Subject: Tender for small FPV racing quadcopters

Dear design office,

Our city's youth and sports department runs drone racing clubs in schools. We need a small racing quadcopter of the 3 inch propeller class, flown through video goggles. We expect to buy 300 a year, each with a battery.

It must use the three-cell packs we already charge: 11.1 V, 550 mAh, 58 x 28 x 17 mm, 46 g, with an XT30 plug. Our tender rules ask for spares from more than one source. Boards must therefore fit the 20 x 20 mm pattern with M2 screws, and motors the face with four M2 screws on a 9 mm circle.

Ready to fly, with propellers and antennas on, it must fit a case cell 200 mm wide, 180 mm long and 115 mm high, and weigh no more than 180 g. For racing it needs static thrust of at least five times its weight. Pilots must be able to set the camera by hand anywhere from 20 to 35 degrees upward.

Pupils crash a lot. The craft should survive a tumble onto its side at 100 g, and a hand that presses down with 20 N over any motor. It flies in dry halls and over dry grass. The motors must stop when the pilot flips a switch or the radio signal is lost.

Club leaders repair the craft at a table. They must be able to change a propeller, and take off the camera and video equipment as one unit, with hex keys and no soldering.

The maker will be a small workshop that machines metal, moulds and prints plastics, and makes circuit boards. It does not work carbon laminate and cannot print soft plastics.

Kind regards,
Equipment purchasing, Youth and Sports

## Design

**What the brief fixes**

- A 3 inch propeller sweeps a disc of 76.2 mm. Four discs, the pack and the two screw patterns are given.
- I estimate the flying mass at 140 g. Metal plates could bring it to 160 g, so I use 160 g for weight and crash loads.
- Load cases: 3 N of thrust at each motor, 20 N down over a motor, and 0.16 kg x 981 m/s² = 157 N, taken as 160 N, on the side of the camera cage.

**Placing four discs round a camera**

1. The motors stand 65.5 mm from the centre, on arms 39 degrees off the crosswise axis. That spaces them 101.8 mm across and 82.4 mm lengthwise. Front and rear discs pass 6.2 mm apart.
2. A square layout on the same arms would space them 92.6 mm both ways. The front discs would then reach within 10 mm of the centreline beside the cage's nose, where the cage is 11 mm wide to each side, so the blades would hit it. A square of 101.8 mm clears the cage, but needs 72 mm arms and leaves only 2 mm of the 180 mm length. The flattened X wins, with 2.1 mm between disc and nose.
3. The pack hangs under the plate, and the craft lands on it. On top, it would take the place of the antennas. Two 1 mm foam pads lie between pack and plate, and a hook-and-loop strap 8 mm wide round pack and plate holds it. A stone could pierce a bare pack, so a shield of 1 mm aluminium lies under it, inside the strap; cut from sheet, it needs no mould. At 100 g pack and shield pull with 0.051 x 981 = 50 N. A rubber band round pack and cage would give only about 14 N from its two sides together. The strap bears 25 N on each side: 60 mm of overlap makes 4.8 cm², which at an estimated 7 N per cm² holds 34 N. An adhesive patch keeps the strap on the plate when the pack is out. The pack's main lead runs outside the strap, which would otherwise press it into the soft cells. For the same reason the charging and balance leads are taped to the pack's side, clear of the strap.

**One plate for body and arms**

4. Body and arms are one piece of 2.5 mm 7075-T6 aluminium. Separate arms would be replaceable, but need joints and screws where bending is greatest. Carbon laminate would be lighter, but the maker doesn't work it.
5. The arm is 8.5 mm wide. With 20 N on the outer edge of a motor guard, 53 mm from the root: 20 x 53 / (8.5 x 2.5² / 6) = 120 MPa, against a yield of roughly 500 MPa. Thrust of 3 N over 43 mm gives 15 MPa.
6. Screws over the pack are countersunk flush, so nothing presses into the cells.

**Thrust from an 11 mm stator**

7. Each propeller sits directly on an outrunner motor. A gear stage would add parts to break and isn't needed: at 5,100 rpm per volt the motor gives 60 / (2π x 5,100) = 1.87 mN·m per ampere, so 15 mN·m at the rated 8 A and 18.7 mN·m at 10 A.
8. I estimate that the propeller absorbs the rated torque at 29,000 rpm and lifts 210 g. This is still to be tested.
9. Two 1.5 x 4 x 2 mm ball bearings carry the shaft. Thrust passes from the cap through its press fit into the shaft, then through a clip and shim to the lower bearing. Motor torque passes from bell cap to propeller through two M2 screws, not through the shaft.
10. The pack can give 0.55 x 70 = 38.5 A, but the XT30 plug can take 30 A at most. The flight controller must hold the total to that; how warm the plug runs there is to be tested.
11. The blades are clear polycarbonate, 1.1 to 1.3 mm thick between nose and tail. The trailing edge runs out to 0.3 mm; whether the mould fills it is to be tested.

**A cage that lifts off**

12. Two upright 2 mm aluminium plates stand 18 mm apart, joined by three hexagon standoffs. A flat top plate on posts would leave the camera's sides open and still need tilt brackets.
13. The legs' inner edges are upright, so the cage drops straight over the boards. Each leg has a tab in a slot and one M2 screw from below into a glued nut.
14. The camera mount turns on two screws that draw it against the side plates. Pegs in arc slots end its travel at 15 and 40 degrees.
15. The mount's bore is oval, 9.6 by 9.0 mm, so its jaws spring over the 9.4 mm lens barrel whatever the pivot screws do.

**Soft and springy pieces**

16. Motor guards are moulded in TPU, since the maker can't print soft plastic. They come in two hands, 600 of each a year.
17. Trims, mounts and antenna bases are sintered PA12. At these numbers they need no mould, and the nylon's own spring gives the mounts and bases their grip. The waist trims keep the strap off the metal edges, and the arch trims seat the lugs of the antenna bases.

**Boards, wires and stopping**

18. Three boards stand on the 20 mm pattern: speed controller, flight controller, receiver. At 8 A a motor the transistors lose 4 x 8² x 2 x 0.0036 = 1.8 W, and at 10 A 2.9 W, switching losses aside, which the airflow in flight must carry away, as the boards lie between the discs. For still air, the speed controller is set to throttle back by its own temperature, from 100 °C.
19. Motor wires lie on the arms under tape. A seven-wire harness joins the two lower boards. Camera and transmitter share one four-pin plug on the flight controller. The control antenna's lead ends in a push-on U.FL plug at the receiver; soldered there, it would tie the cage to the boards.
20. The radio switch or loss of signal stops the motors. Pulling the XT30 plug removes all power.

**Making**

- Bottom plate, side plates and pack shield: routed from sheet, with corner radii for the cutter, then anodised.
- Standoffs, motor bases, bell caps, rotor rings, shafts: turned. Bases and caps are also milled; shafts are hardened and ground.
- Guards and propellers: injection moulded, with draft on the walls.
- Trims, camera mount, transmitter holder, antenna bases: sintered nylon.
- Motor pads, battery pads, insulator: cut from sheet.
- Circuit boards: etched and populated.
- Bought: wound stators, magnets, bearings, camera, transmitter, antennas, connectors, screws, nuts, spacers, shims, clips, wire, pack, tape and strap.

**Assembly**

1. Build and balance the bells, then close each motor with shim and clip.
2. Glue the lip and waist trims to the plate.
3. Screw guard, pad and motor to each arm from below.
4. Stack the boards on four long screws, solder the motor and power leads, plug in the harness and tape the arms.
5. Build the cage aside with camera, transmitter and antenna bases.
6. Lower the cage, fit four screws from below and push in the video plug.
7. Glue in the antennas and push the control antenna's plug onto the receiver. Test the motors before the propellers go on.
8. Fit propellers, battery pads, pack and shield. Thread the strap between plate and speed controller, bare its adhesive patch and close it.

**Check against the brief**

- Case cell: met. 178 mm wide, 159 mm long, 101 mm high to the antenna tip, against 200, 180 and 115 mm.
- Mass of no more than 180 g: to be weighed. I estimate 140 to 160 g as modelled, and the open point below may bring it to 160 + 5 = 165 g.
- Thrust of five times weight: to be tested. I estimate 1 kg in all at 30 A, or 1,000 / 160 = 6.25 times as modelled.
- Camera 20 to 35 degrees: met, 15 to 40. Friction alone holds the angle, so a crash can shift it; the pivot screws' tightening torque has to be found by trial.
- Video goggles: not shown. The 700 TVL camera and 5.8 GHz transmitter send an analogue picture; the buyer must be asked whether the clubs' goggles receive it.
- Given pack, voltage and plug: met. The craft is drawn round the 58 x 28 x 17 mm pack, at 11.1 V and with an XT30 plug.
- 20 mm board pattern and 9 mm motor circle: met, with 2.2 mm holes for M2 in the boards and four M2 threads in each motor.
- 20 N over a motor: to be tested. The arm bears it, with 120 MPa at its root, but the propeller stands higher than the guard and can meet the hand first. How the propeller and bearings take that, and how far the soft guard gives, isn't worked out and must be before release.
- Tumble at 100 g: not met on estimate. The load acts 26 mm above the plate, so 160 x 26 = 4,160 N·mm must pass through four feet only 2 mm thick. I expect them to rack first. Panels across the cage between its legs must stop the racking; they have to be sized, and must leave the power lead and the flight controller's USB socket free, also when the cage is lifted off. The strap holds the pack on estimate, with 34 N against 25 N on each side; a pull test must prove it.
- Dry use: met in halls, where no seal is needed. Over dry grass it isn't shown. Motors are open for cooling and nothing is sealed, so grit or stalks can reach the 0.2 mm air gap; trial flights must settle whether the vents need a mesh.
- Stop by switch or lost signal: to be tested. It depends on firmware, as do the 30 A limit and the heat limit.
- Propeller change: met, two screws and one key.
- Camera and video off as one: met. With the strap open and the pack off, four screws and two plugs release the cage. The second plug is the control antenna's at the receiver, which a key's tip lifts off through the cage's open side, so nobody has to solder.
- 300 a year in this workshop: not shown. The main processes are the maker's own, but anodising and hardening may have to be bought in; labour is not costed, and the hours for 1,200 motors a year must be worked out.

Other weak spots: the pack takes every landing with only 1 mm of foam behind it, the blades pass the cage's nose by only 2.1 mm, and the speed controller won't bear full current for long in still air. The foam's thickness and the blades' gap must be checked against how far pack, arm and cage give in a crash, and the time at full current measured. A stone could pierce the pack and start a fire: the shield covers only its underside, and drop tests must prove it and show whether the pack's sides and ends need one too. The aerial plug is made for only about 30 pulls, so frequent repairs call for a sturdier connector, such as MMCX.

**Open point**

The model that follows doesn't have the leg panels yet, and they hold up its release. At a guess they add 5 g. At 165 g the thrust would still be 1,000 / 165 = 6.1 times the weight.

design.py (build123d, millimetres) builds the pieces and their assembly, and ends with product, the parts list, where each made piece names the folder of its shop programs. Its other words: bodies: what moves as one, the first standing still; joins: how the copies of a body hold; joints: a tree, each at 0 in the pose drawn; holds_by: the pair that keeps a setting, or hand, or load; flexible: thin and springy; stops: copies that meet at the end of a range; cables: drawn only; order: each copy with the way it comes from, and how far; show: about six seconds of the product at work; yearly: how many are made in a year; spec: the ratings, loads, sizes and flows of such a product; drives: what moves each axis; balances: it walks, flies, swims or balances. Part 1 of 2:

FILE: design.py
"""3 inch FPV racing quadcopter. The nose points to -y, the craft's left side to +x."""
import math

from build123d import *


# ---------------------------------------------------------------- levels
STRAP_T, STRAP_W = 1, 8                                  # the craft stands on the strap
SHIELD_T, SHIELD_OVER, SHIELD_R = 1, 1, 0.8              # the shield stands out beside the pack, with a notch on each side for the strap
BATTERY_W, BATTERY_L, BATTERY_H, BATTERY_R = 28, 58, 17, 5
CELLS, CELL_R, WRAP_W, WRAP_T = 3, 1.5, 25, 0.4          # a wrap runs lengthwise round the three pouches
FOAM_T = 1
PLATE_T = 2.5
PACK_Z = STRAP_T + SHIELD_T
PLATE_Z = PACK_Z + BATTERY_H + FOAM_T
DECK = PLATE_Z + PLATE_T
M2, M2_CLEAR, M2_PITCH, M2_SINK = 2, 2.2, 0.4, 4.5

# ---------------------------------------------------------------- bottom plate
ARM_L, ARM_ANGLE, ARM_W, ARM_END_D, ARM_END_R = 65.5, 39, 8.5, 15.6, 7.5
NOSE_W, NOSE_Y, NOSE_R, WAIST_W, TAIL_Y = 24, -27.8, 2, 29, 29
ROOT_X, ROOT_R, WAIST_R, NECK_R = 15, 2.5, 6, 2
MOTOR_PCD, MOTOR_CLEAR = 9, 4.2                          # 11xx motor face: 4 x M2 on a 9 mm circle
STACK = 20                                               # 20 x 20 board pattern
LIGHTENING = [(0, 1.8, 1), (7, 8.8, 1), (-7, 8.8, 1)]    # four openings round a cross brace
END_OPENING, END_OPENING_Y = (12, 10, 2), (-20.3, 21)    # one more in the nose and one in the tail
TAB_PLAY, TAB_SLOT_OVER, TAB_SLOT_R = 0.1, 0.7, 0.8      # the slots run on past the tabs' square corners
TRIM_T = 0.9
FOAM_X, FOAM_Y, FOAM_NOTCH = (3, 12.5), (-28, 22), 4.8

# ---------------------------------------------------------------- cage: corners are (y, z, radius)
CAGE_W, SIDE_T = 18, 2
SIDE_X = (CAGE_W + SIDE_T) / 2
HEEL_Y, HEEL_Z, HEEL_R = 28.5, 27.6, 1.5                 # the rear leg has a heel that holds its nut
ARCH = [(-27, DECK, 0), (-35.8, 34.5, 14), (-35.5, 49.8, 9.5), (-15, 51.9, 40), (8, 46.7, 60), (25.5, 37, 12), (24.9, HEEL_Z, HEEL_R), (HEEL_Y, HEEL_Z, HEEL_R), (HEEL_Y, DECK, 0)]
LEG_Y = (-17.5, 19.5)                                    # the legs' inner edges are upright, so the cage drops straight over the wiring
WINDOW = [(LEG_Y[1], 36.8, 6), (8, 41, 20), (-10, 45, 8), (LEG_Y[0], 43.5, 4)]
TAB_L, TAB_H, TAB_R, LOCK_SET = 1.8, 2.3, 0.4, 5.3       # each leg has a tab at its inner edge and a screw further out
LEG_SLOTS = [((-21.5, 45), (-26.5, 46), 3), ((-21.6, 33), (-21.3, 39), 3)]
NUT_W, NUT_H, NUT_Z, RELIEF_R = 4.1, 2.4, DECK + 1.6, 0.55      # the nut's pocket, with room for the screw's tip
STANDOFF_AF, STANDOFF_THREAD, STANDOFF_DRILL = 3.5, 5, 6.8
STANDOFFS = [(-26.8, 27.3), (-15.5, 48.6), (3.5, 44.5)]
SLIP, GRIP = 0.2, 0.1                                    # printed pieces are that much loose or tight
BUTTON_D, BUTTON_H, BUTTON_L = 3.5, 1.2, 6
CAP_SCREW_L, FOOT_SCREW_L, STACK_SCREW_L = 7, 6, 18

# ---------------------------------------------------------------- camera and video transmitter
PIVOT_Y, PIVOT_Z, TILT, TILT_RANGE = -29.5, 41.5, 30, (15, 40)
MOUNT_T, MOUNT_SLIT, MOUNT_WEB, MOUNT_R, PILOT_D = 4.5, 2, 1.5, 0.8, 1.7
PEG_D, PEG_L, PEG_R, PEG_PLAY = 2.6, 1.2, 3.8, 0.3       # tilt stops
LENS_D, LENS_FRONT, GLASS_D = 9.4, 3.8, 4.6
LENS_GRIP = 0.4                                          # the collar's bore is oval: that much tight at the jaws' tips and free at the pivots
CAMERA_W, CAMERA_T, CAMERA_BACK, CAMERA_TAB = 14, 5.5, 3.2, (9.8, 1)
HOLDER = [(-12.8, 53.3, 0.5), (-18, 53.3, 0.8), (-20.4, 50.2, 1.5), (-19.4, 48, 1.5), (-17.9, 46.6, 1), (-17.9, 42.6, 0.3), (-14.5, 42.6, 0.3), (-11.7, 46, 2), (-11.5, 51, 1.5)]
VTX_W, VTX_T, VTX_Y, VTX_TOP, VTX_CAN = 14, 0.8, -16.4, 45.6, 1.4      # the board's top edge is pressed into a pocket
DOWEL_AT, DOWEL_D, DOWEL_L, DOWEL_HOLE = (-12.6, 47.3), 1.4, 1.2, 1.6       # they set the holder upright between the side plates
INSULATOR, INSULATOR_Z = (13, 9, 1), 37.8
WEDGE_W, WEDGE_SQUEEZE = 11, 0.5                         # a tongue of this foam runs up into the pocket and keeps the board tight there
LEAD_IN = 0.5                                            # at the mouths of that pocket and of the lens collar

# ---------------------------------------------------------------- antennas
BASE_X, BASE_Y, BASE_Z, BASE_TAPER, BASE_R = (1.6, 8.8), (-4.6, 3), (47, 54.5), 0.7, 1.6
BASE_SLEEVE_D = 6.6
LUG_X, LUG_W, LUG_Z, LUG_UNDER, BASE_EDGE = 13, 3.6, (46, 51.9), 50.5, 1
MAST_D, MAST_L, MAST_X, MAST_Y = 2.4, 5, 4.8, -0.6
CONTROL_LEAN = 14.5
# sleeve sections: height, offset, half width, half depth
VIDEO_SLEEVE = [(0, 0, 2.6, 2), (8, 0.4, 2.3, 1.9), (20, 0.4, 2.3, 1.9), (23.5, -0.7, 3.5, 2.4), (31.5, -0.7, 3.5, 2.4), (35.5, -0.2, 2.9, 2.1), (44.5, -0.1, 2.8, 1.9), (45.5, -0.1, 2.2, 1.2)]
CONTROL_SLEEVE = [(0, 0.4, 2.3, 1.7), (9.5, 0.2, 1.9, 1.6), (11, 0, 1.6, 1.5), (44, 0, 1.5, 1.5), (46.5, 0, 1.1, 1.1)]

# ---------------------------------------------------------------- 1106 motor; heights are above its base
PAD_D, PAD_T = 15, 1
MOTOR_Z = DECK + PAD_T
MOTOR_D, MOTOR_H = 14.4, 13
FOOT_T, RIM_H, RIM_ID, WIRE_NOTCH, VENT_D = 2, 3.5, 12.6, 5, 2.5
TUBE_D, STEP_D, TUBE_BORE = 5, 6, 3.2
STATOR_D, STATOR_H, STATOR_Z, TEETH = 11, 6, 3.8, 9
STATOR_TOP = STATOR_Z + STATOR_H
YOKE_D, TOOTH_W, SHOE_T, SHOE_ARC, BOND = 6.2, 1.1, 0.45, 30, 0.04
COIL_R, COIL_W, COIL_OVER = (3.3, 4.9), 2.3, 0.6
AIR_GAP, MAGNETS, MAGNET_W = 0.2, 12, 2.45
COMB_H, COMB_SLOT = 1, 2.5                               # teeth under the cap space the magnets evenly
RING_ID, RING_Z, RING_H = 12.8, 3.9, 6.7
SPIGOT_H, CAP_RECESS_D, CAP_RECESS, CAP_RIM, CAP_TOP_D = 0.7, STATOR_D + 2 * AIR_GAP, 1, 1.2, 11.8
CAP_Z = RING_Z + RING_H - SPIGOT_H
CAP_H = MOTOR_H - CAP_Z
CAP_VENTS, CAP_VENT_W, CAP_VENT_R, CAP_VENT_DEPTH = 6, 2, 4.5, 1.4
BEARING_D, BEARING_W, INNER_D, OUTER_ID = 4, 2, 2.2, 2.3     # 681X ZZ, 1.5 x 4 x 2
SHAFT_D, SHAFT_SEAT_D, SHAFT_STUB, SHAFT_TAIL = 1.5, 2, 3.5, 1.6     # the 2 mm seat suits the smallest reamer
COLLAR_D, COLLAR_H = 2.5, 0.8                            # the cap is pressed down onto this collar
PRESS, RING_PRESS, BEARING_PRESS, EDGE = 0.02, 0.05, 0.01, 0.2      # the shaft's seat is H7/s6 in the cap
SHIM_D, SHIM_T, END_FLOAT = 2.2, 0.2, 0.05               # the shim is picked to leave this float
CLIP_D, CLIP_T, GROOVE_D, GROOVE_W = 2.9, 0.3, 1.2, 0.4  # DIN 6799 1.2
GROOVE_Z = -SHIM_T - CLIP_T - END_FLOAT
KV, RATED_AMPS, PEAK_AMPS, VOLTS = 5100, 8, 10, 11.1
PACK_AMPS = 30                                           # the rating of the XT30 plug, to which the controller holds the four motors together
TORQUE_PER_AMP = 60 / (2 * math.pi * KV)

# ---------------------------------------------------------------- propeller, 3 inch: 88 mm of pitch at the tip on the line of no lift, flatter toward the hub
BLADES = 3
HUB_D, HUB_H, HUB_DRAFT, PROP_BORE, PROP_SCREWS = 12.4, 5, 1, 1.55, 5     # T-mount: 1.5 bore, 2 x M2 at 5
HUB_POCKET_R, HUB_POCKET_W, HUB_POCKET_ARC, HUB_POCKET_H = 3.5, 2.2, 60, 3.6
BLADE_Z, CAMBER = 2.4, 0.05
BLADE_NOSE, BLADE_TAIL, TRAILING_EDGE = 1.2, 2, 0.3      # between nose and tail the blade keeps the 1 mm wall that polycarbonate needs
# blade stations: radius, width seen from above, angle of the chord, thickness
BLADE = [(3.5, 8.8, 26, 1.3), (9, 10.1, 22.5, 1.25), (15, 10.8, 20, 1.2), (21, 10.5, 18, 1.2), (27, 9.4, 16.5, 1.2), (33, 7.4, 15.5, 1.2), (38, 5, 15, 1.1)]

# ---------------------------------------------------------------- motor guard and arm tape
GUARD_D, GUARD_ID, GUARD_H, GUARD_FLOOR, GUARD_FOOT, GUARD_EDGE = 21, 16.6, 13.5, 1.5, 1.2, 0.6
GUARD_WINDOW_W, GUARD_WINDOW_H, GUARD_WINDOW_Z, GUARD_FLARE = 5.6, 2.6, 5.5, 0.6
GUARD_OPEN, GUARD_GAP, GUARD_BEVEL = (139, 250), 10.4, 2.6
GUARD_DRAFT = 1                                          # with upright walls
GUARD_OPEN_DRAFT = 3                                     # the mould's halves shut along the flanks of the opening
TAPE_T, TAPE_LAY = 0.4, 25                               # its turns lie aslant by this angle
# tape sections: distance from the centre, height over the arm, half width of the ridge, its offset, slack at the sides
TAPE = [(27, 2, 3.2, 0, 0.3), (31, 2.5, 3.7, 0.3, 0.7), (32.5, 1.8, 3, -0.2, 0.3), (37, 2.7, 3.8, 0.4, 0.9), (38.5, 2, 3.1, -0.2, 0.4), (43, 3.3, 3.8, 0.3, 1), (44.5, 2.7, 3.1, -0.2, 0.5),
        (48.5, 3.9, 3.7, 0.2, 0.9), (50, 3.4, 3.1, 0, 0.4), (54, 4.1, 3.3, 0, 0.2)]

# ---------------------------------------------------------------- board stack
SPACER_AF, SPACER_H = 4, 3.5
HOLE_FREE_D = 5                                          # no copper in any layer round a stack screw
ESC_W, ESC_T, BOARD_R = 27, 1.2, 2
ESC_TONGUE_W, ESC_L = 17, 35                             # the motor pads lie on a tongue at each end
ESC_TAB_X, ESC_TAB_Y = -17, -1                           # tab for the battery lead and the shunt
FC_W, FC_T = 27, 1
RX_W, RX_T = 25, 1
ESC_Z = DECK + SPACER_H
FC_Z = ESC_Z + ESC_T + SPACER_H
RX_Z = FC_Z + FC_T + SPACER_H
ESC_TOP, FC_TOP, RX_TOP = ESC_Z + ESC_T, FC_Z + FC_T, RX_Z + RX_T
PHASE_X, PHASE_Y = (1.3, 3.9, 6.5), 16.1                 # motor pads, three to each corner
PLUS_PAD, MINUS_PAD = (-14.8, 1.2), (-14.8, 11.3)
SOCKET_D, SOCKET_H, SOCKET_Y = 4.2, 2.9, 2.6             # JST SH, pins at 1 mm
PLUG_H, PLUG_IN, PLUG_OUT, PLUG_GRIP = 1.8, 3, 1.5, 0.02
HARNESS_PINS, HARNESS_X, VIDEO_PINS, VIDEO_X = 7, 12.8, 4, -11.8      # the mouths face out to the left and to the right
RX_LEADS, RX_PAD_X, RX_ANTENNA = (1.5, 3.2, 4.9, 6.6), -8.5, (-3, -9)     # on the receiver, which is turned so that its pads lie in front
FC_PAD_Y = -12.3
USB_X = 2                                                # micro B socket on the rear edge
AERIAL_W, AERIAL_D, AERIAL_H = 2.6, 2, 1.2               # U.FL socket on the receiver
AERIAL_CAP, AERIAL_NECK = (2.8, 0.5, 1.5), 2             # its plug: diameter, height above the board, thickness; the lead leaves at the neck

# ---------------------------------------------------------------- plugs
XT30_W, XT30_T, XT30_IN = 10.2, 5.2, 5                   # XT30 housing
POWER_PLUG_L, BATTERY_PLUG_L = 8, 13                     # with their sleeves
SLEEVE_NECK, SLEEVE_END = 3, (8, 3)                      # where a sleeve has shrunk down onto the two wires
XT30_AT, XT30_WAY, XT30_ACROSS = (-12.5, 36.9, 17.7), (-0.5, 0.05, -0.86), (-0.35, -1, 0)
CHARGE_PLUG, CHARGE_AT, CHARGE_TURN = (14, 5.4, 2.8), (-55.5, -7), 140            # JST RCY
BALANCE_PLUG, BALANCE_AT, BALANCE_TURN = (7.8, 12.3, 4), (-44.5, 1), 60           # JST XH, 4 pins at 2.5

LOW = (Align.CENTER, Align.CENTER, Align.MIN)
HIGH = (Align.CENTER, Align.CENTER, Align.MAX)


def polar(radius, angle):
    return radius * math.cos(math.radians(angle)), radius * math.sin(math.radians(angle))


def outline(corners):
    """A face through corners (x, y, radius)."""
    points, bends = [Vector(x, y) for x, y, _ in corners], []
    for k, (point, (_, _, radius)) in enumerate(zip(points, corners)):
        back, ahead = ((points[(k + step) % len(points)] - point).normalized() for step in (-1, 1))
        half = math.radians(back.get_angle(ahead)) / 2
        leg = radius / math.tan(half)
        bends.append((point + back * leg, point + (back + ahead).normalized() * (radius / math.sin(half) - radius), point + ahead * leg))
    with BuildSketch(mode=Mode.PRIVATE) as face:
        with BuildLine():
            for bend, following, (_, _, radius) in zip(bends, bends[1:] + bends[:1], corners):
                if radius:
                    ThreePointArc(*bend)
                Line(bend[2], following[0])
        make_face()
    return face.sketch


def sector(inner, outer, start, end):
    """Part of a ring, between two radii and two angles."""
    with BuildSketch(mode=Mode.PRIVATE) as face:
        with BuildLine():
            a = CenterArc((0, 0), inner, start, end - start)
            b = CenterArc((0, 0), outer, start, end - start)
            Line(a @ 0, b @ 0)
            Line(a @ 1, b @ 1)
        make_face()
    return face.sketch


def arc_slot(radius, start, end, width):
    with BuildSketch(mode=Mode.PRIVATE) as face:
        with BuildLine(mode=Mode.PRIVATE):
            middle = CenterArc((0, 0), radius, start, end - start)
        SlotArc(middle, width)
    return face.sketch


def turned(profile):
    """A round body from its (radius, z) profile."""
    with BuildPart(mode=Mode.PRIVATE) as body:
        with BuildSketch(Plane.XZ):
            with BuildLine():
                Polyline(profile, close=True)
            make_face()
        revolve(axis=Axis.Z)
    return body.part


def tube(outer, inner, low, high):
    return turned([(inner / 2, low), (outer / 2, low), (outer / 2, high), (inner / 2, high)])


# rotor: direction of its arm, sense seen from above (1 anticlockwise), direction of its first blade
ROTORS = {"rear right": (180 - ARM_ANGLE, -1, 146), "front right": (180 + ARM_ANGLE, 1, 52),
          "rear left": (ARM_ANGLE, 1, 289), "front left": (-ARM_ANGLE, -1, 304)}
ARMS = [arm for arm, _, _ in ROTORS.values()]
MOTOR_HOLES = [polar(MOTOR_PCD / 2, 45 + 90 * k) for k in range(4)]
STACK_HOLES = [(x * STACK / 2, y * STACK / 2) for y in (-1, 1) for x in (-1, 1)]
LOCK_Y, TAB_Y = ([y + math.copysign(out, y) for y in LEG_Y] for out in (LOCK_SET, TAB_L / 2))
LOCK_HOLES, TABS = ([(x, y) for y in row for x in (-SIDE_X, SIDE_X)] for row in (LOCK_Y, TAB_Y))


# ================================================================ frame
def plate_outline():
    slope, half = math.tan(math.radians(ARM_ANGLE)), ARM_W / 2 / math.cos(math.radians(ARM_ANGLE))
    end = ARM_END_D / 2
    flare = ARM_L - end * math.sqrt(2)                   # the arm widens at 45 degrees into the motor seat
    seat = [(flare + ARM_W / 2, ARM_W / 2, NECK_R), (flare + end, end, ARM_END_R), (ARM_L + end, end, ARM_END_R)]
    seat = [(*tuple((Rot(0, 0, ARM_ANGLE) * Pos(x, y)).position)[:2], r) for x, y, r in [(x, -y, r) for x, y, r in seat] + seat[::-1]]
    arm = [(WAIST_W / 2, WAIST_W / 2 * slope - half, WAIST_R), *seat, (ROOT_X, ROOT_X * slope + half, ROOT_R)]
    left = [(NOSE_W / 2, NOSE_Y, NOSE_R), *((x, -y, r) for x, y, r in arm[::-1]), *arm, (NOSE_W / 2, TAIL_Y, NOSE_R)]
    return outline(left + [(-x, y, r) for x, y, r in left[::-1]])


def plate_holes():
    """Centres of the drilled screw holes."""
    motors = [(Rot(0, 0, arm) * Pos(ARM_L + x, y)).position for arm in ARMS for x, y in MOTOR_HOLES]
    return [(p.X, p.Y) for p in motors] + STACK_HOLES + LOCK_HOLES


def make_bottom_plate():
    opening = outline(LIGHTENING)
    shape = plate_outline()
    with BuildPart() as plate:
        with BuildSketch():
            add(shape)
            with PolarLocations(0, 4):
                add(opening, mode=Mode.SUBTRACT)
            with Locations([(0, y) for y in END_OPENING_Y]):
                RectangleRounded(*END_OPENING, mode=Mode.SUBTRACT)
            with Locations(TABS):
                RectangleRounded(SIDE_T + TAB_PLAY, TAB_L + 2 * TAB_SLOT_OVER, TAB_SLOT_R, mode=Mode.SUBTRACT)
        extrude(amount=PLATE_T)
        with Locations(plate_holes()):
            Hole(M2_CLEAR / 2)
        with Locations([polar(ARM_L, arm) for arm in ARMS]):
            Hole(MOTOR_CLEAR / 2)
        with Locations(STACK_HOLES + LOCK_HOLES):        # the heads over the battery lie flush
            Cone(M2_SINK / 2, 0, M2_SINK / 2, align=LOW, mode=Mode.SUBTRACT)
    return plate.part


def edge_trim(near):
    """The strip on the plate's edge, from the tape of one arm to that of the next, that passes this place."""
    shape = plate_outline()
    with BuildPart() as trim:
        with BuildSketch(mode=Mode.PRIVATE) as strips:
            add(shape)
            offset(amount=TRIM_T)
            add(shape, mode=Mode.SUBTRACT)
            with Locations([Rot(0, 0, arm) * Pos(TAPE[0][0] - SLIP, 0) for arm in ARMS]):
                Rectangle(ARM_L, ARM_W + 4 * TRIM_T, align=(Align.MIN, Align.CENTER), mode=Mode.SUBTRACT)
        extrude(strips.faces().sort_by_distance(near)[0], amount=PLATE_T, dir=(0, 0, 1))
    return trim.part


def make_front_lip():
    return edge_trim((0, NOSE_Y))


def make_waist_trim():
    return edge_trim((WAIST_W / 2, 0))


def make_side_plate():
    """Drawn flat: its x is the craft's y, its y the craft's z."""
    (front, rear), tip = LEG_Y, DECK - TAB_H
    rear_tab = [(rear + TAB_L, DECK, 0), (rear + TAB_L, tip, TAB_R), (rear, tip, TAB_R)]
    front_tab = [(front, tip, TAB_R), (front - TAB_L, tip, TAB_R), (front - TAB_L, DECK, 0)]
    shape = outline(ARCH + rear_tab + WINDOW + front_tab)
    play = math.degrees(PEG_PLAY / PEG_R)
    stops = arc_slot(PEG_R, 270 - TILT_RANGE[1] + play, 270 - TILT_RANGE[0] - play, PEG_D + 2 * PEG_PLAY)
    pocket = outline([(-NUT_W / 2, 0, 0), (NUT_W / 2, 0, 0), (NUT_W / 2, NUT_H, RELIEF_R), (-NUT_W / 2, NUT_H, RELIEF_R)])
    with BuildPart() as side:
        with BuildSketch():
            add(shape)
            for a, b, width in LEG_SLOTS:
                SlotCenterPoint(((a[0] + b[0]) / 2, (a[1] + b[1]) / 2), b, width, mode=Mode.SUBTRACT)
            with Locations((PIVOT_Y, PIVOT_Z)):
                add(stops, mode=Mode.SUBTRACT)
            with Locations([(y, NUT_Z) for y in LOCK_Y]):      # T-slots; the cutter runs out sideways, so that the nut's seat stays whole
                add(pocket, mode=Mode.SUBTRACT)
                Rectangle(M2_CLEAR, NUT_Z - DECK, align=(Align.CENTER, Align.MAX), mode=Mode.SUBTRACT)
                with Locations([(x * NUT_W / 2, RELIEF_R) for x in (-1, 1)]):
                    Circle(RELIEF_R, mode=Mode.SUBTRACT)
            with Locations((front - TAB_L - RELIEF_R, DECK), (rear + TAB_L + RELIEF_R, DECK)):
                Circle(RELIEF_R, mode=Mode.SUBTRACT)
        extrude(amount=SIDE_T)
        with Locations(STANDOFFS + [(PIVOT_Y, PIVOT_Z)]):
            Hole(M2_CLEAR / 2)
        with Locations(DOWEL_AT):
            Hole(DOWEL_HOLE / 2)
    return side.part


def make_arch_trim():
    shape = outline(ARCH)
    with BuildPart() as trim:
        with BuildSketch():
            add(shape)
            offset(amount=TRIM_T)
            add(shape, mode=Mode.SUBTRACT)
            with Locations((0, DECK + SLIP)):
                Rectangle(2 * ARM_L, ARM_L, align=(Align.CENTER, Align.MIN), mode=Mode.INTERSECT)
            with Locations((0, HEEL_Z + HEEL_R)):
                Rectangle(ARM_L, ARM_L, align=(Align.MIN, Align.MAX), mode=Mode.SUBTRACT)
        extrude(amount=SIDE_T)
    return trim.part


def make_standoff():
    with BuildPart() as standoff:
        with BuildSketch():
            RegularPolygon(STANDOFF_AF / 2, 6, major_radius=False)
        extrude(amount=CAGE_W)
        core, point = (M2 - M2_PITCH) / 2, 0.5
        hole = [(0, 0), (M2 / 2, 0), (M2 / 2, STANDOFF_THREAD), (core, STANDOFF_THREAD), (core, STANDOFF_DRILL - point), (0, STANDOFF_DRILL)]
        add(turned(hole), mode=Mode.SUBTRACT)
        add(turned([(r, CAGE_W - z) for r, z in hole]), mode=Mode.SUBTRACT)
    return standoff.part


def make_battery_pad():
    """The right one is the left one turned over."""
    with BuildPart() as pad:
        with BuildSketch():
            with Locations((sum(FOAM_X) / 2, sum(FOAM_Y) / 2)):
                RectangleRounded(FOAM_X[1] - FOAM_X[0], FOAM_Y[1] - FOAM_Y[0], 1)
            with Locations([(x + FOAM_NOTCH / 2, y) for x, y in STACK_HOLES + LOCK_HOLES if x > 0]):
                SlotCenterToCenter(FOAM_NOTCH, FOAM_NOTCH, mode=Mode.SUBTRACT)      # the key reaches the screws
        extrude(amount=FOAM_T)
    return pad.part


# ================================================================ motor guard, pad and tape
GUARD_SILL = GUARD_WINDOW_Z - GUARD_WINDOW_H / 2 - GUARD_FLARE
GUARD_WINDOWS = (-90, 0, 90)


def guard_radius(diameter, rise):
    """Of a wall that has this diameter at rise 0; both walls open upward by their draft."""
    return diameter / 2 + rise * math.tan(math.radians(GUARD_DRAFT))


def guard_window(turn):
    """A flared window; the trailing one runs out into the opening beside the arm."""
    inner, outer = GUARD_ID / 2 - 1.5, GUARD_D / 2 + 0.2
    with BuildPart() as window:
        for radius, flare in ((inner, 0), (outer, GUARD_FLARE)):
            run_out = GUARD_WINDOW_W / 4 * (turn < 0)
            with BuildSketch(Plane.YZ.rotated((0, 0, turn)).offset(radius)):
                with Locations((-run_out, GUARD_WINDOW_Z)):
                    RectangleRounded(GUARD_WINDOW_W + 2 * (flare + run_out), GUARD_WINDOW_H + 2 * flare, 0.6 + flare)
        loft()
    return window.part


def guard_opening():
    """The way for the arm, and the wider gap above it whose ends are bevelled at the top."""
    gap = outline([(0, 0, 0), *((*polar(GUARD_D, angle), 0) for angle in GUARD_OPEN)])
    with BuildPart() as opening:
        with BuildSketch(Plane.XY.offset(GUARD_FLOOR)):
            Rectangle(GUARD_D, GUARD_GAP, align=(Align.MAX, Align.CENTER))
        extrude(amount=GUARD_H, taper=-GUARD_OPEN_DRAFT)
        with BuildSketch(Plane.XY.offset(GUARD_SILL)):
            add(gap)
        extrude(amount=GUARD_H, taper=-GUARD_OPEN_DRAFT)
        for end, way in zip(GUARD_OPEN, (-1, 1)):
            with BuildSketch(Plane.YZ.rotated((0, 0, end)).offset(GUARD_ID / 2 - 2)):
                with BuildLine():
                    Polyline((-way, GUARD_H - GUARD_BEVEL - 1), (way * (GUARD_BEVEL + 1), GUARD_H + 1), (-way, GUARD_H + 1), close=True)
                make_face()
            extrude(amount=GUARD_D / 2, dir=(*polar(1, end), 0))
    return opening.part


def make_guard_cw():
    """+x points out along the arm."""
    outer, inner, foot = GUARD_D / 2, GUARD_ID / 2, guard_radius(GUARD_D, GUARD_FOOT - GUARD_H)
    cup = turned([(0, 0), (foot - GUARD_FOOT, 0), (foot, GUARD_FOOT), (outer, GUARD_H), (guard_radius(GUARD_ID, GUARD_H - GUARD_FLOOR), GUARD_H), (inner, GUARD_FLOOR), (0, GUARD_FLOOR)])
    cuts = [guard_opening(), *(guard_window(turn) for turn in GUARD_WINDOWS)]
    with BuildPart() as guard:
        add(cup)
        fillet(guard.edges().group_by(Axis.Z)[-1], GUARD_EDGE)
        add(cuts, mode=Mode.SUBTRACT)
        with Locations(MOTOR_HOLES):
            Hole(M2_CLEAR / 2)
        Hole(MOTOR_CLEAR / 2)
    return guard.part


def make_guard_ccw():
    return mirror(make_guard_cw(), Plane.XZ)


def make_motor_pad():
    with BuildPart() as pad:
        Cylinder(PAD_D / 2, PAD_T, align=LOW)
        with Locations(MOTOR_HOLES):
            Hole(M2_CLEAR / 2)
        Hole(MOTOR_CLEAR / 2)
    return pad.part


def make_arm_wrap():
    """Tape round the arm and the three wires on it; z = 0 is the arm's top."""
    def section(height, ridge, shift, slack, wall, lay):
        side, top = ARM_W / 2 + wall, height - TAPE_T + wall
        corners = [(-side, -PLATE_T - wall, wall), (side, -PLATE_T - wall, wall), (side + slack, wall / 2, 1),
                   (shift + ridge + wall / 2, top, 1), (shift - ridge - wall / 2, top, 1), (-side - slack, wall / 2, 1)]
        return outline([(y / math.cos(math.radians(lay)), z, r) for y, z, r in corners])

    lays = [0, *[TAPE_LAY] * (len(TAPE) - 2), 0]
    skins = [[(x, lay, section(*rest, wall, lay)) for (x, *rest), lay in zip(TAPE, lays)] for wall in (TAPE_T, 0)]
    with BuildPart() as wrap:
        for skin, mode in zip(skins, (Mode.ADD, Mode.SUBTRACT)):
            for x, lay, shape in skin:
                with BuildSketch(Plane.YZ.offset(x).rotated((0, 0, -lay))):
                    add(shape)
            loft(ruled=True, mode=mode)
    return wrap.part


# ================================================================ motor
def make_motor_base():
    """The wires leave toward -x."""
    rim, seat, bore = MOTOR_D / 2, (BEARING_D - BEARING_PRESS) / 2, TUBE_BORE / 2
    body = turned([(seat + 0.1, 0), (rim - EDGE, 0), (rim, EDGE), (rim, RIM_H), (RIM_ID / 2, RIM_H), (RIM_ID / 2, FOOT_T), (STEP_D / 2, FOOT_T),
                   (STEP_D / 2, STATOR_Z), (TUBE_D / 2, STATOR_Z), (TUBE_D / 2, STATOR_TOP - 0.1), (TUBE_D / 2 - 0.1, STATOR_TOP),
                   (seat + 0.1, STATOR_TOP), (seat, STATOR_TOP - 0.1), (seat, STATOR_TOP - BEARING_W), (bore, STATOR_TOP - BEARING_W),
                   (bore, BEARING_W), (seat, BEARING_W), (seat, 0.1)])
    with BuildPart() as base:
        add(body)
        with Locations((-MOTOR_PCD / 2, 0, FOOT_T)):
            Box(MOTOR_D, WIRE_NOTCH, RIM_H, align=(Align.MAX, Align.CENTER, Align.MIN), mode=Mode.SUBTRACT)
        with Locations(MOTOR_HOLES):
            Cylinder(M2 / 2, FOOT_T, align=LOW, mode=Mode.SUBTRACT)
        with PolarLocations((RIM_ID + STEP_D) / 4, 4):
            Cylinder(VENT_D / 2, FOOT_T, align=LOW, mode=Mode.SUBTRACT)
    return base.part


def make_stator_core():
    shoe = sector(STATOR_D / 2 - SHOE_T, STATOR_D / 2, -SHOE_ARC / 2, SHOE_ARC / 2)
    with BuildPart() as core:
        with BuildSketch():
            Circle(YOKE_D / 2)
            with PolarLocations(0, TEETH):
                Rectangle(STATOR_D / 2 - SHOE_T / 2, TOOTH_W, align=(Align.MIN, Align.CENTER))
                add(shoe)
            Circle((TUBE_D + BOND) / 2, mode=Mode.SUBTRACT)
        extrude(amount=STATOR_H)
    return core.part


def make_winding():
    with BuildPart() as coil:
        with BuildSketch(Plane.YZ.offset(COIL_R[0])):
            with Locations((0, STATOR_H / 2)):
                RectangleRounded(COIL_W, STATOR_H + 2 * COIL_OVER, 0.9)
                Rectangle(TOOTH_W, STATOR_H, mode=Mode.SUBTRACT)
        extrude(amount=COIL_R[1] - COIL_R[0])
    links = tube(2 * COIL_R[0] + 1.6, 2 * COIL_R[0] + 0.6, -COIL_OVER + 0.1, -0.1)
    with BuildPart() as winding:
        add(links)
        with PolarLocations(0, TEETH):
            add(coil.part)
    return winding.part


def make_bearing_outer():
    """Outer ring, with the balls and shields."""
    with BuildPart() as ring:
        add(tube(BEARING_D, TUBE_BORE, 0, BEARING_W))
        add(tube(TUBE_BORE, OUTER_ID, 0.15, BEARING_W - 0.15))
    return ring.part


def make_bearing_inner():
    with BuildPart() as ring:
        add(tube(INNER_D, SHAFT_D, 0, BEARING_W))
    return ring.part


COLLAR_TOP, SEAT_R = CAP_Z + CAP_RECESS, (SHAFT_SEAT_D + PRESS) / 2
SHAFT_PROFILE = [(0, -SHAFT_TAIL), (SHAFT_D / 2 - EDGE, -SHAFT_TAIL), (SHAFT_D / 2, EDGE - SHAFT_TAIL),
                 (SHAFT_D / 2, GROOVE_Z), (GROOVE_D / 2, GROOVE_Z), (GROOVE_D / 2, GROOVE_Z + GROOVE_W), (SHAFT_D / 2, GROOVE_Z + GROOVE_W),
                 (SHAFT_D / 2, STATOR_TOP), (SEAT_R, STATOR_TOP), (SEAT_R, COLLAR_TOP - COLLAR_H), (COLLAR_D / 2, COLLAR_TOP - COLLAR_H), (COLLAR_D / 2, COLLAR_TOP),
                 (SEAT_R, COLLAR_TOP), (SEAT_R, MOTOR_H - EDGE - 0.1), (SHAFT_D / 2, MOTOR_H),
                 (SHAFT_D / 2, MOTOR_H + SHAFT_STUB - EDGE), (SHAFT_D / 2 - EDGE, MOTOR_H + SHAFT_STUB), (0, MOTOR_H + SHAFT_STUB)]


def make_shaft():
    with BuildPart() as shaft:
        add(turned(SHAFT_PROFILE))
    return shaft.part


def make_shim():
    with BuildPart() as shim:
        add(tube(SHIM_D, SHAFT_D + 0.05, 0, SHIM_T))
    return shim.part


def make_clip():
    with BuildPart() as clip:
        with BuildSketch():
            Circle(CLIP_D / 2)
            Circle(GROOVE_D / 2, mode=Mode.SUBTRACT)
            Rectangle(CLIP_D, 0.85 * GROOVE_D, align=(Align.MIN, Align.CENTER), mode=Mode.SUBTRACT)
        extrude(amount=CLIP_T)
    return clip.part


def make_rotor_ring():
    with BuildPart() as ring:
        add(tube(MOTOR_D, RING_ID, 0, RING_H))
        chamfer(ring.edges().filter_by(GeomType.CIRCLE).group_by(SortBy.RADIUS)[0].sort_by(Axis.Z)[-1], EDGE)
    return ring.part


def make_magnet():
    with BuildPart() as magnet:
        with BuildSketch():
            Circle((RING_ID - BOND) / 2)
            Circle(STATOR_D / 2 + AIR_GAP, mode=Mode.SUBTRACT)
            Rectangle(RING_ID, MAGNET_W, align=(Align.MIN, Align.CENTER), mode=Mode.INTERSECT)
        extrude(amount=STATOR_H)
    return magnet.part


def make_bell_cap():
    """z = 0 is where the magnets end."""
    spigot = (RING_ID + RING_PRESS) / 2
    body = turned([(SHAFT_SEAT_D / 2, CAP_RECESS), (CAP_RECESS_D / 2, CAP_RECESS), (CAP_RECESS_D / 2, -COMB_H), (spigot - 0.1, -COMB_H), (spigot, 0.1 - COMB_H), (spigot, SPIGOT_H),
                   (MOTOR_D / 2, SPIGOT_H), (MOTOR_D / 2, SPIGOT_H + CAP_RIM), (CAP_TOP_D / 2, CAP_H), (SHAFT_SEAT_D / 2, CAP_H)])
    with BuildPart() as cap:
        add(body)
        with PolarLocations(spigot, MAGNETS):
            Box(COMB_SLOT, COMB_SLOT, COMB_H, align=HIGH, mode=Mode.SUBTRACT)
        with BuildSketch(Plane.XY.offset(CAP_H)):
            with PolarLocations(CAP_VENT_R + MOTOR_D / 4, CAP_VENTS, start_angle=180 / CAP_VENTS):
                SlotCenterToCenter(MOTOR_D / 2, CAP_VENT_W)
        extrude(amount=-CAP_VENT_DEPTH, mode=Mode.SUBTRACT)
        with PolarLocations(CAP_VENT_R, CAP_VENTS, start_angle=180 / CAP_VENTS):
            Hole(CAP_VENT_W / 2)
        with PolarLocations(PROP_SCREWS / 2, 2):
            Hole(M2 / 2)
    return cap.part


# ================================================================ propeller
def camber_line(width, angle, x, above=0):
    """A point of a blade section, x ahead of its middle."""
    return x, BLADE_Z + x * math.tan(math.radians(angle)) + CAMBER * (width - 4 * x * x / width) + above


def aerofoil(width, angle, thickness):
    """Round nose toward +x, arched back, hollow face, and a tail that runs out to a fine edge."""
    front, rear = width / 2 - BLADE_NOSE, BLADE_TAIL - width / 2
    with BuildSketch(mode=Mode.PRIVATE) as face:
        with BuildLine():
            edge = Line(*(camber_line(width, angle, -width / 2, way * TRAILING_EDGE / 2) for way in (1, -1)))
            for way, end in ((1, edge @ 0), (-1, edge @ 1)):
                arch = ThreePointArc(*(camber_line(width, angle, x, way * thickness / 2) for x in (front, (front + rear) / 2, rear)))
                Spline(camber_line(width, angle, width / 2), arch @ 0, tangents=((0, way), arch % 0))
                TangentArc(arch @ 1, end, tangent=arch % 1)
        make_face()
    return face.sketch


def hub_hollows():
    """Shaft bore, screw holes and the two pockets that keep the hub's walls even."""
    pocket = arc_slot(HUB_POCKET_R, 90 - HUB_POCKET_ARC / 2, 90 + HUB_POCKET_ARC / 2, HUB_POCKET_W)
    with BuildPart() as hollows:
        with BuildSketch():
            with PolarLocations(0, 2):
                add(pocket)
        extrude(amount=HUB_POCKET_H, taper=HUB_DRAFT)
        with PolarLocations(PROP_SCREWS / 2, 2):
            Cylinder(M2_CLEAR / 2, HUB_H, align=LOW)
        Cylinder(PROP_BORE / 2, HUB_H, align=LOW)
    return hollows.part


def make_propeller_ccw():
    sections = [(radius, aerofoil(*rest)) for radius, *rest in BLADE]
    with BuildPart() as blade:
        for radius, shape in sections:
            with BuildSketch(Plane.YZ.offset(radius)):
                add(shape)
        loft()
    hollows = hub_hollows()
    with BuildPart() as propeller:
        Cone(HUB_D / 2, HUB_D / 2 - HUB_H * math.tan(math.radians(HUB_DRAFT)), HUB_H, align=LOW)
        with PolarLocations(0, BLADES):
            add(blade.part)
        add(hollows, mode=Mode.SUBTRACT)
    return propeller.part


def make_propeller_cw():
    return mirror(make_propeller_ccw(), Plane.XZ)


# ================================================================ camera, transmitter, antennas
def make_camera_mount():
    """A slit collar; each jaw springs over the top and bottom of the lens barrel, so the pivot screws can't draw it off. The lens looks along +z; the pivot is the x axis."""
    with BuildPart() as mount:
        with BuildSketch() as jaws:
            RegularPolygon(CAGE_W / 2, 6, major_radius=False, rotation=30)
            Rectangle(MOUNT_SLIT, 2 * CAGE_W, mode=Mode.SUBTRACT)
            fillet([v for v in jaws.vertices() if abs(v.Y) > CAGE_W / 2], MOUNT_R)
        extrude(amount=MOUNT_T / 2, both=True)
        with Locations((0, 0, -MOUNT_T / 2)):            # a web joins the jaws under the lens
            Box(MOUNT_SLIT, CAGE_W / 2 - MOUNT_R, MOUNT_WEB, align=(Align.CENTER, Align.MAX, Align.MIN))
        with BuildSketch():
            Ellipse((LENS_D + SLIP) / 2, (LENS_D - LENS_GRIP) / 2)
        extrude(amount=MOUNT_T, both=True, mode=Mode.SUBTRACT)
        with Locations((0, 0, -MOUNT_T / 2)):
            Cone(LENS_D / 2 + LEAD_IN, LENS_D / 2 - LEAD_IN, 2 * LEAD_IN, align=LOW, mode=Mode.SUBTRACT)
        with Locations([(x * (CAGE_W + PEG_L) / 2, -PEG_R, 0) for x in (-1, 1)]):
            Cylinder(PEG_D / 2, PEG_L, rotation=(0, 90, 0))
        Cylinder(PILOT_D / 2, 2 * CAGE_W, rotation=(0, 90, 0), mode=Mode.SUBTRACT)
    return mount.part


def make_camera():
    with BuildPart() as camera:
        with BuildSketch(Plane.XY.offset(-CAMERA_BACK)):
            RectangleRounded(CAMERA_W, CAMERA_W, 0.8)
        extrude(amount=-CAMERA_T)
        with Locations((0, 0, -CAMERA_BACK)):
            Box(CAMERA_W, *CAMERA_TAB, align=(Align.CENTER, Align.MIN, Align.MAX))
    return camera.part


def make_lens():
    rim, glass = LENS_D / 2, GLASS_D / 2
    with BuildPart() as lens:
        add(turned([(0, -CAMERA_BACK), (rim, -CAMERA_BACK), (rim, LENS_FRONT - 0.3), (rim - 0.3, LENS_FRONT), (rim - 0.8, LENS_FRONT), (rim - 0.8, LENS_FRONT - 0.3),
                    (glass + 0.5, LENS_FRONT - 0.6), (glass, LENS_FRONT - 1), (glass, LENS_FRONT - 2), (0, LENS_FRONT - 2)]))
    return lens.part


def make_lens_glass():
    with BuildPart() as glass:
        with BuildSketch(Plane.XZ):
            with BuildLine():
                edge = Polyline((0, LENS_FRONT - 0.4), (0, LENS_FRONT - 2), (GLASS_D / 2, LENS_FRONT - 2), (GLASS_D / 2, LENS_FRONT - 1))
                TangentArc(edge @ 0, edge @ 1, tangent=(1, 0))
            make_face()
        revolve(axis=Axis.Z)
    return glass.part


def make_transmitter_holder():
    """Drawn flat like the side plate; it is pushed along z onto the upper front standoff."""
    shape = outline(HOLDER)
    with BuildPart() as holder:
        with BuildSketch():
            add(shape)
            with Locations(STANDOFFS[1]):
                RegularPolygon((STANDOFF_AF - GRIP) / 2, 6, major_radius=False, mode=Mode.SUBTRACT)
        extrude(amount=CAGE_W)
        with Locations((VTX_Y + VTX_T / 2, VTX_TOP, CAGE_W / 2)):
            Box(VTX_T - GRIP, VTX_W, VTX_W - GRIP, align=(Align.CENTER, Align.MAX, Align.CENTER), mode=Mode.SUBTRACT)
            Box(VTX_T / 2 + INSULATOR[2] - WEDGE_SQUEEZE, VTX_W, WEDGE_W + SLIP, align=(Align.MAX, Align.MAX, Align.CENTER), mode=Mode.SUBTRACT)
        chamfer(holder.faces().sort_by(Axis.Y)[0].inner_wires()[0].edges(), LEAD_IN)
        with Locations((*DOWEL_AT, CAGE_W / 2)):
            Cylinder(DOWEL_D / 2, CAGE_W + 2 * DOWEL_L)
    return holder.part


def make_transmitter():
    """Board, shield can and aerial socket; the origin is the middle of the board's top front edge."""
    with BuildPart() as board:
        Box(VTX_W, VTX_T, VTX_W, align=(Align.CENTER, Align.MIN, Align.MAX))
        with Locations((0, VTX_T, -6.5)):
            Box(VTX_W - 2, VTX_CAN, 7, align=(Align.CENTER, Align.MIN, Align.MAX))
        with Locations(Plane.XZ.offset(-VTX_T)):
            with Locations((MAST_X - 1, -4.2)):
                Cylinder(1, VTX_CAN, align=HIGH)
    return board.part


def make_insulator():
    with BuildPart() as foam:
        with BuildSketch():
            RectangleRounded(*INSULATOR[:2], 1)
            Rectangle(WEDGE_W, VTX_TOP - INSULATOR_Z, align=(Align.CENTER, Align.MIN))
        extrude(amount=INSULATOR[2])
    return foam.part


def mast(side):
    """Where an antenna stands on its base: +1 video, upright; -1 control, leaning out."""
    return Pos(side * MAST_X, MAST_Y, BASE_Z[1]) * Rot(0, -CONTROL_LEAN * (side < 0), 0)


def antenna_base(side):
    """A block pushed onto the upper rear standoff, with a lug that rests on the arch and hooks over it."""
    width, depth = BASE_X[1] - BASE_X[0], BASE_Y[1] - BASE_Y[0]
    middle = (side * sum(BASE_X) / 2, sum(BASE_Y) / 2)
    root, outside = BASE_X[1] - 3, CAGE_W / 2 + SIDE_T + SLIP
    knob = outline([(side * x, z, r) for x, z, r in [(root, LUG_Z[0], 0), (LUG_X, LUG_Z[0], 1.5), (LUG_X, LUG_Z[1], 2.5), (root, LUG_Z[1] + 0.4, 0)]])
    with BuildPart() as lug:
        with BuildSketch(Plane.XZ.offset(-BASE_Y[0])):
            add(knob)
        extrude(amount=LUG_W, dir=(0, 1, 0))
        fillet([e for e in lug.edges() if e not in lug.edges().filter_by(Axis.Y) and abs(e.center().X) > root + 0.1], BASE_EDGE)
        with Locations((0, 0, LUG_UNDER)):
            Box(2 * outside, CAGE_W, CAGE_W, align=HIGH, mode=Mode.SUBTRACT)
    with BuildPart() as base:
        for z, taper in ((BASE_Z[0], 0), (LUG_Z[1] - 1, 0), (BASE_Z[1], BASE_TAPER)):
            with BuildSketch(Plane.XY.offset(z)):
                with Locations(middle):
                    RectangleRounded(width - 2 * taper, depth - 2 * taper, BASE_R)
        loft(ruled=True)
        fillet(base.edges().group_by(Axis.Z)[-1], BASE_EDGE)
        with BuildSketch(Plane.YZ.offset(middle[0])):
            with Locations(STANDOFFS[2]):
                Circle(BASE_SLEEVE_D / 2)
            with Locations((middle[1] + 1, BASE_Z[0] - 1)):
                Rectangle(depth - 2 * BASE_R - 1, 3)
        extrude(amount=width / 2, both=True)
        add(lug.part)
        with BuildSketch(Plane.YZ):
            with Locations(STANDOFFS[2]):
                RegularPolygon((STANDOFF_AF - GRIP) / 2, 6, major_radius=False)
        extrude(amount=CAGE_W, both=True, mode=Mode.SUBTRACT)
        with Locations(mast(side)):
            Cylinder((MAST_D + SLIP) / 2, 2 * MAST_L, mode=Mode.SUBTRACT)
    return base.part


def make_video_base():
    return antenna_base(1)


def make_control_base():
    return antenna_base(-1)


def antenna(sleeve, foot):
    """A whip in heat-shrink sleeve, on a mast that plugs into its base."""
    with BuildPart() as whip:
        for z, x, width, depth in sleeve:
            with BuildSketch(Plane.XY.offset(z + foot)):
                with Locations((x, 0)):
                    Ellipse(width, depth)
        loft(ruled=True)
        with Locations((0, 0, -MAST_L)):
            Cylinder(MAST_D / 2, MAST_L + foot, align=LOW)
    return whip.part


def make_video_antenna():
    return antenna(VIDEO_SLEEVE, 0.8)


def make_control_antenna():
    return antenna(CONTROL_SLEEVE, 0.8)


# ================================================================ boards and plugs
def make_speed_controller():
    side, tongue, end = ESC_W / 2, ESC_TONGUE_W / 2, ESC_L / 2
    rear = [(tongue, side, 1), (tongue, end, 1), (-tongue, end, 1), (-tongue, side, 1)]
    tab = [(ESC_TAB_X, side, 1), (ESC_TAB_X, ESC_TAB_Y, 1), (-side, ESC_TAB_Y, 1)]
    shape = outline([(side, side, BOARD_R), *rear, *tab, (-side, -side, BOARD_R), *((-x, -y, r) for x, y, r in rear), (side, -side, BOARD_R)])
    with BuildPart() as board:
        extrude(shape, amount=ESC_T, dir=(0, 0, 1))
        with Locations(STACK_HOLES):
            Hole(M2_CLEAR / 2)
    return board.part


def square_board(width, thickness):
    with BuildPart() as board:
        with BuildSketch():
            RectangleRounded(width, width, BOARD_R)
        extrude(amount=thickness)
        with Locations(STACK_HOLES):
            Hole(M2_CLEAR / 2)
    return board.part


def make_flight_controller():
    return square_board(FC_W, FC_T)


def make_receiver():
    return square_board(RX_W, RX_T)


def sh_socket(pins):
    """JST SH; its mouth is at x = 0 and faces +x."""
    with BuildPart() as socket:
        Box(SOCKET_D, pins + 2, SOCKET_H, align=(Align.MAX, Align.CENTER, Align.MIN))
        with Locations((0, 0, SOCKET_H / 2)):
            Box(PLUG_IN, pins + 0.4, PLUG_H, align=(Align.MAX, Align.CENTER, Align.CENTER), mode=Mode.SUBTRACT)
    return socket.part


def sh_plug(pins):
    with BuildPart() as plug:
        with Locations((0, 0, SOCKET_H / 2)):
            Box(PLUG_IN, pins + 0.4 + PLUG_GRIP, PLUG_H + PLUG_GRIP, align=(Align.MAX, Align.CENTER, Align.CENTER))
            Box(PLUG_OUT, pins + 1, PLUG_H + 0.6, align=(Align.MIN, Align.CENTER, Align.CENTER))
    return plug.part


def make_harness_socket():
    return sh_socket(HARNESS_PINS)


def make_harness_plug():
    return sh_plug(HARNESS_PINS)


def make_video_socket():
    return sh_socket(VIDEO_PINS)


def make_video_plug():
    return sh_plug(VIDEO_PINS)


def make_aerial_socket():
    with BuildPart() as socket:
        Box(AERIAL_W, AERIAL_W, 0.4, align=LOW)
        Cylinder(AERIAL_D / 2, AERIAL_H, align=LOW)
    return socket.part


def make_aerial_plug():
    """The lead leaves toward +y."""
    diameter, low, thickness = AERIAL_CAP
    with BuildPart() as plug:
        with Locations((0, 0, low)):
            Cylinder(diameter / 2, thickness, align=LOW)
            Box(diameter / 2, AERIAL_NECK, thickness, align=(Align.CENTER, Align.MIN, Align.MIN))
        Cylinder((AERIAL_D - PLUG_GRIP) / 2, AERIAL_H + 0.1, align=LOW, mode=Mode.SUBTRACT)
    return plug.part


def xt30_section(wall):
    """Square at the plus pole and round at the minus pole, so that it mates one way only."""
    x, y = XT30_W / 2 - wall, XT30_T / 2 - wall
    return outline([(-x, -y, 0.4), (x, -y, y - 0.2), (x, y, y - 0.2), (-x, y, 0.4)])


def sleeved_plug(length, way):
    """A housing from z = 0 along way, in a sleeve that necks down onto the wires."""
    shell, end = xt30_section(0), outline([(x * SLEEVE_END[0] / 2, y * SLEEVE_END[1] / 2, 1.3) for x, y in ((-1, -1), (1, -1), (1, 1), (-1, 1))])
    with BuildPart() as plug:
        for z, shape in ((0, shell), (length - SLEEVE_NECK, shell), (length, end)):
            with BuildSketch(Plane.XY.offset(way * z)):
                add(shape)
        loft(ruled=True)
    return plug.part


def make_power_plug():
    """The craft's half: a shroud that opens toward +z."""
    body, mouth = sleeved_plug(POWER_PLUG_L, -1), xt30_section(0.6)
    with BuildPart() as plug:
        add(body)
        extrude(mouth, amount=XT30_IN, dir=(0, 0, -1), mode=Mode.SUBTRACT)
    return plug.part


def make_battery_plug():
    body, nose = sleeved_plug(BATTERY_PLUG_L, 1), xt30_section(0.6)
    with BuildPart() as plug:
        add(body)
        extrude(nose, amount=XT30_IN, dir=(0, 0, -1))
    return plug.part


def flat_plug(length, width, height, poles, pitch):
    with BuildPart() as plug:
        Box(length, width, height, align=LOW)
        chamfer(plug.edges().filter_by(Axis.X).group_by(Axis.Z)[-1], 0.6)
        with Locations((length / 2, 0, height / 2)):
            with GridLocations(1, pitch, 1, poles):
                Box(length / 2, 1.2, 1.2, mode=Mode.SUBTRACT)
    return plug.part


def make_charge_plug():
    return flat_plug(*CHARGE_PLUG, 2, 2.5)


def make_balance_plug():
    return flat_plug(*BALANCE_PLUG, 4, 2.5)

# ================================================================ battery, strap and small hardware
def make_battery():
    cell = (BATTERY_H - 2 * WRAP_T) / CELLS
    with BuildPart() as pack:
        with BuildSketch(Plane.XZ):
            with Locations([(0, WRAP_T + (k + 0.5) * cell) for k in range(CELLS)]):
                RectangleRounded(BATTERY_W, cell, CELL_R)
        extrude(amount=BATTERY_L / 2, both=True)
        for inset, width, mode in ((WRAP_T, BATTERY_W, Mode.INTERSECT), (0, WRAP_W, Mode.ADD)):
            with BuildSketch(Plane.YZ):
                with Locations((0, BATTERY_H / 2)):
                    RectangleRounded(BATTERY_L - 2 * inset, BATTERY_H - 2 * inset, BATTERY_R - inset)
            extrude(amount=width / 2, both=True, mode=mode)
    return pack.part


def make_pack_shield():
    """A flat plate under the pack; the strap lies in its notches and keeps it in place."""
    width = BATTERY_W + 2 * SHIELD_OVER
    with BuildPart() as shield:
        with BuildSketch():
            RectangleRounded(width, BATTERY_L, CELL_R)
            with Locations([(x * width / 2, 0) for x in (-1, 1)]):
                RectangleRounded(2 * SHIELD_OVER, STRAP_W + 2 * SHIELD_R + SLIP, SHIELD_R, mode=Mode.SUBTRACT)
        extrude(amount=SHIELD_T)
    return shield.part


STRAP_FOOT = [(BATTERY_W / 2, STRAP_T, 0), (BATTERY_W / 2, BATTERY_H / 2, 5)]
STRAP_WAIST = [(WAIST_W / 2 + TRIM_T + 0.05, z, r) for z, r in ((PLATE_Z - 0.5, 5), (DECK, 0))]
LEAD_D, LEAD_Z = 2.2, (5, 7.3)                           # the pack's two wires pass outside the strap on the left


def make_pack_strap():
    """As closed round shield, battery and plate; it passes under the speed controller."""

    side = STRAP_FOOT + STRAP_WAIST
    inside = outline(side + [(-x, z, r) for x, z, r in side[::-1]])
    with BuildPart() as strap:
        with BuildSketch(Plane.XZ):
            add(inside)
            offset(amount=STRAP_T)
            add(inside, mode=Mode.SUBTRACT)
        extrude(amount=STRAP_W / 2, both=True)
    return strap.part


def screw(head, length, socket, depth):
    """head: its (radius, z) profile from the shank to the top."""
    with BuildPart() as part:
        add(turned([(0, -length), (M2 / 2 - 0.25, -length), (M2 / 2, 0.25 - length), *head, (0, head[-1][1])]))
        with BuildSketch(Plane.XY.offset(head[-1][1])):
            RegularPolygon(socket / 2, 6, major_radius=False)
        extrude(amount=-depth, mode=Mode.SUBTRACT)
    return part.part


def make_cap_screw():
    return screw([(M2 / 2, 0), (1.9, 0), (1.9, 1.8), (1.75, 2)], CAP_SCREW_L, 1.5, 1.1)      # head to ISO 4762


def sunk_screw(length):
    return screw([(M2 / 2, (M2 - M2_SINK) / 2), (M2_SINK / 2, 0)], length, 1.3, 0.75)      # ISO 10642 M2


def make_stack_screw():
    return sunk_screw(STACK_SCREW_L)


def make_foot_screw():
    return sunk_screw(FOOT_SCREW_L)


def make_button_screw():
    with BuildPart() as part:
        with BuildSketch(Plane.XZ):
            with BuildLine():
                rest = Polyline((0.9, BUTTON_H), (0, BUTTON_H), (0, -BUTTON_L), (M2 / 2 - 0.25, -BUTTON_L), (M2 / 2, 0.25 - BUTTON_L), (M2 / 2, 0), (BUTTON_D / 2, 0), (BUTTON_D / 2, 0.3))
                RadiusArc(rest @ 0, rest @ 1, BUTTON_D / 2)
            make_face()
        revolve(axis=Axis.Z)
        with BuildSketch(Plane.XY.offset(BUTTON_H)):
            RegularPolygon(1.3 / 2, 6, major_radius=False)
        extrude(amount=-0.8, mode=Mode.SUBTRACT)
    return part.part


def hexagon_nut(height):
    with BuildPart() as nut:
        with BuildSketch():
            RegularPolygon(SPACER_AF / 2, 6, major_radius=False)
            Circle(M2 / 2, mode=Mode.SUBTRACT)
        extrude(amount=height)
    return nut.part


def make_nut():
    return hexagon_nut(1.6)                                          # ISO 4032 M2


def make_stack_spacer():
    return hexagon_nut(SPACER_H)


# ================================================================ places
def upright(x):
    """Stands a piece that is drawn flat (y, z) on the plane at x, its thickness toward +x."""
    return Plane.YZ.offset(x).location


FLIP = Rot(180, 0, 0)
MOTORS = [Rot(0, 0, arm) * Pos(ARM_L, 0, MOTOR_Z) for arm in ARMS]
BELLS = [Pos(*polar(ARM_L, arm), MOTOR_Z) * Rot(0, 0, blade) for arm, _, blade in ROTORS.values()]
SENSES = [sense for _, sense, _ in ROTORS.values()]
CAMERA = Pos(0, PIVOT_Y, PIVOT_Z) * Rot(90 - TILT, 0, 0)
LENS_WAY = (0, -math.cos(math.radians(TILT)), math.sin(math.radians(TILT)))
XT30 = Plane(XT30_AT, x_dir=Vector(XT30_ACROSS).project_to_plane(Plane((0, 0, 0), z_dir=XT30_WAY)), z_dir=XT30_WAY).location
CHARGE = Pos(*CHARGE_AT) * Rot(0, 0, CHARGE_TURN)
BALANCE = Pos(*BALANCE_AT) * Rot(0, 0, BALANCE_TURN)
SOCKETS = [Pos(HARNESS_X, SOCKET_Y, z) for z in (ESC_TOP, FC_TOP)]
VIDEO_SOCKET = Pos(VIDEO_X, SOCKET_Y, FC_TOP) * Rot(0, 0, 180)
RECEIVER = Pos(0, 0, RX_Z) * Rot(0, 0, 90)
AERIAL = RECEIVER * Pos(*RX_ANTENNA, RX_T)
BEARINGS = [motor * Pos(0, 0, z) for motor in MOTORS for z in (0, STATOR_TOP - BEARING_W)]
SIDES = [upright(side * SIDE_X - SIDE_T / 2) for side in (-1, 1)]


def side_screw(side, y, z):
    return Pos(side * (CAGE_W / 2 + SIDE_T), y, z) * Rot(0, side * 90, 0)


def copies(piece, places):
    return [place * piece for place in places]


if __name__ == "__main__":
    guard_place = Pos(0, 0, PLATE_Z - GUARD_FLOOR - MOTOR_Z)
    cap_screw, button_screw, nut = make_cap_screw(), make_button_screw(), make_nut()
    assembly = Compound(children=[
        Pos(0, 0, PLATE_Z) * make_bottom_plate(),  # Bottom plate-1
        Pos(0, 0, PLATE_Z) * make_front_lip(),  # Front lip-1
        *copies(make_waist_trim(), [Pos(0, 0, PLATE_Z) * Rot(0, 0, turn) for turn in (180, 0)]),  # Waist trim
        *copies(make_side_plate(), SIDES),  # Side plate
        *copies(make_arch_trim(), SIDES),  # Arch trim
        *copies(make_standoff(), [upright(-CAGE_W / 2) * Pos(y, z) for y, z in STANDOFFS]),  # Standoff
        *copies(button_screw, [side_screw(side, y, z) for y, z in STANDOFFS for side in (-1, 1)]),  # Cage screw
        *copies(make_foot_screw(), [Pos(x, y, PLATE_Z) * FLIP for x, y in LOCK_HOLES]),  # Foot screw
        *copies(nut, [Pos(x, y, NUT_Z) for x, y in LOCK_HOLES]),  # Foot nut
        *copies(make_guard_cw(), [m * guard_place for m, sense in zip(MOTORS, SENSES) if sense < 0]),  # Guard CW
        *copies(make_guard_ccw(), [m * guard_place for m, sense in zip(MOTORS, SENSES) if sense > 0]),  # Guard CCW
        *copies(make_motor_pad(), [m * Pos(0, 0, -PAD_T) for m in MOTORS]),  # Motor pad
        *copies(cap_screw, [m * guard_place * Pos(x, y) * FLIP for m in MOTORS for x, y in MOTOR_HOLES]),  # Motor screw
        *copies(make_arm_wrap(), [Rot(0, 0, arm) * Pos(0, 0, DECK) for arm in ARMS]),  # Arm wrap
        *copies(make_motor_base(), MOTORS),  # Motor base
        *copies(make_stator_core(), [m * Pos(0, 0, STATOR_Z) * Rot(0, 0, 180) for m in MOTORS]),  # Stator
        *copies(make_winding(), [m * Pos(0, 0, STATOR_Z) * Rot(0, 0, 180) for m in MOTORS]),  # Winding
        *copies(make_bearing_outer(), BEARINGS),  # Bearing outer ring
        *copies(make_bearing_inner(), BEARINGS),  # Bearing inner ring
        *copies(make_shaft(), BELLS),  # Motor shaft
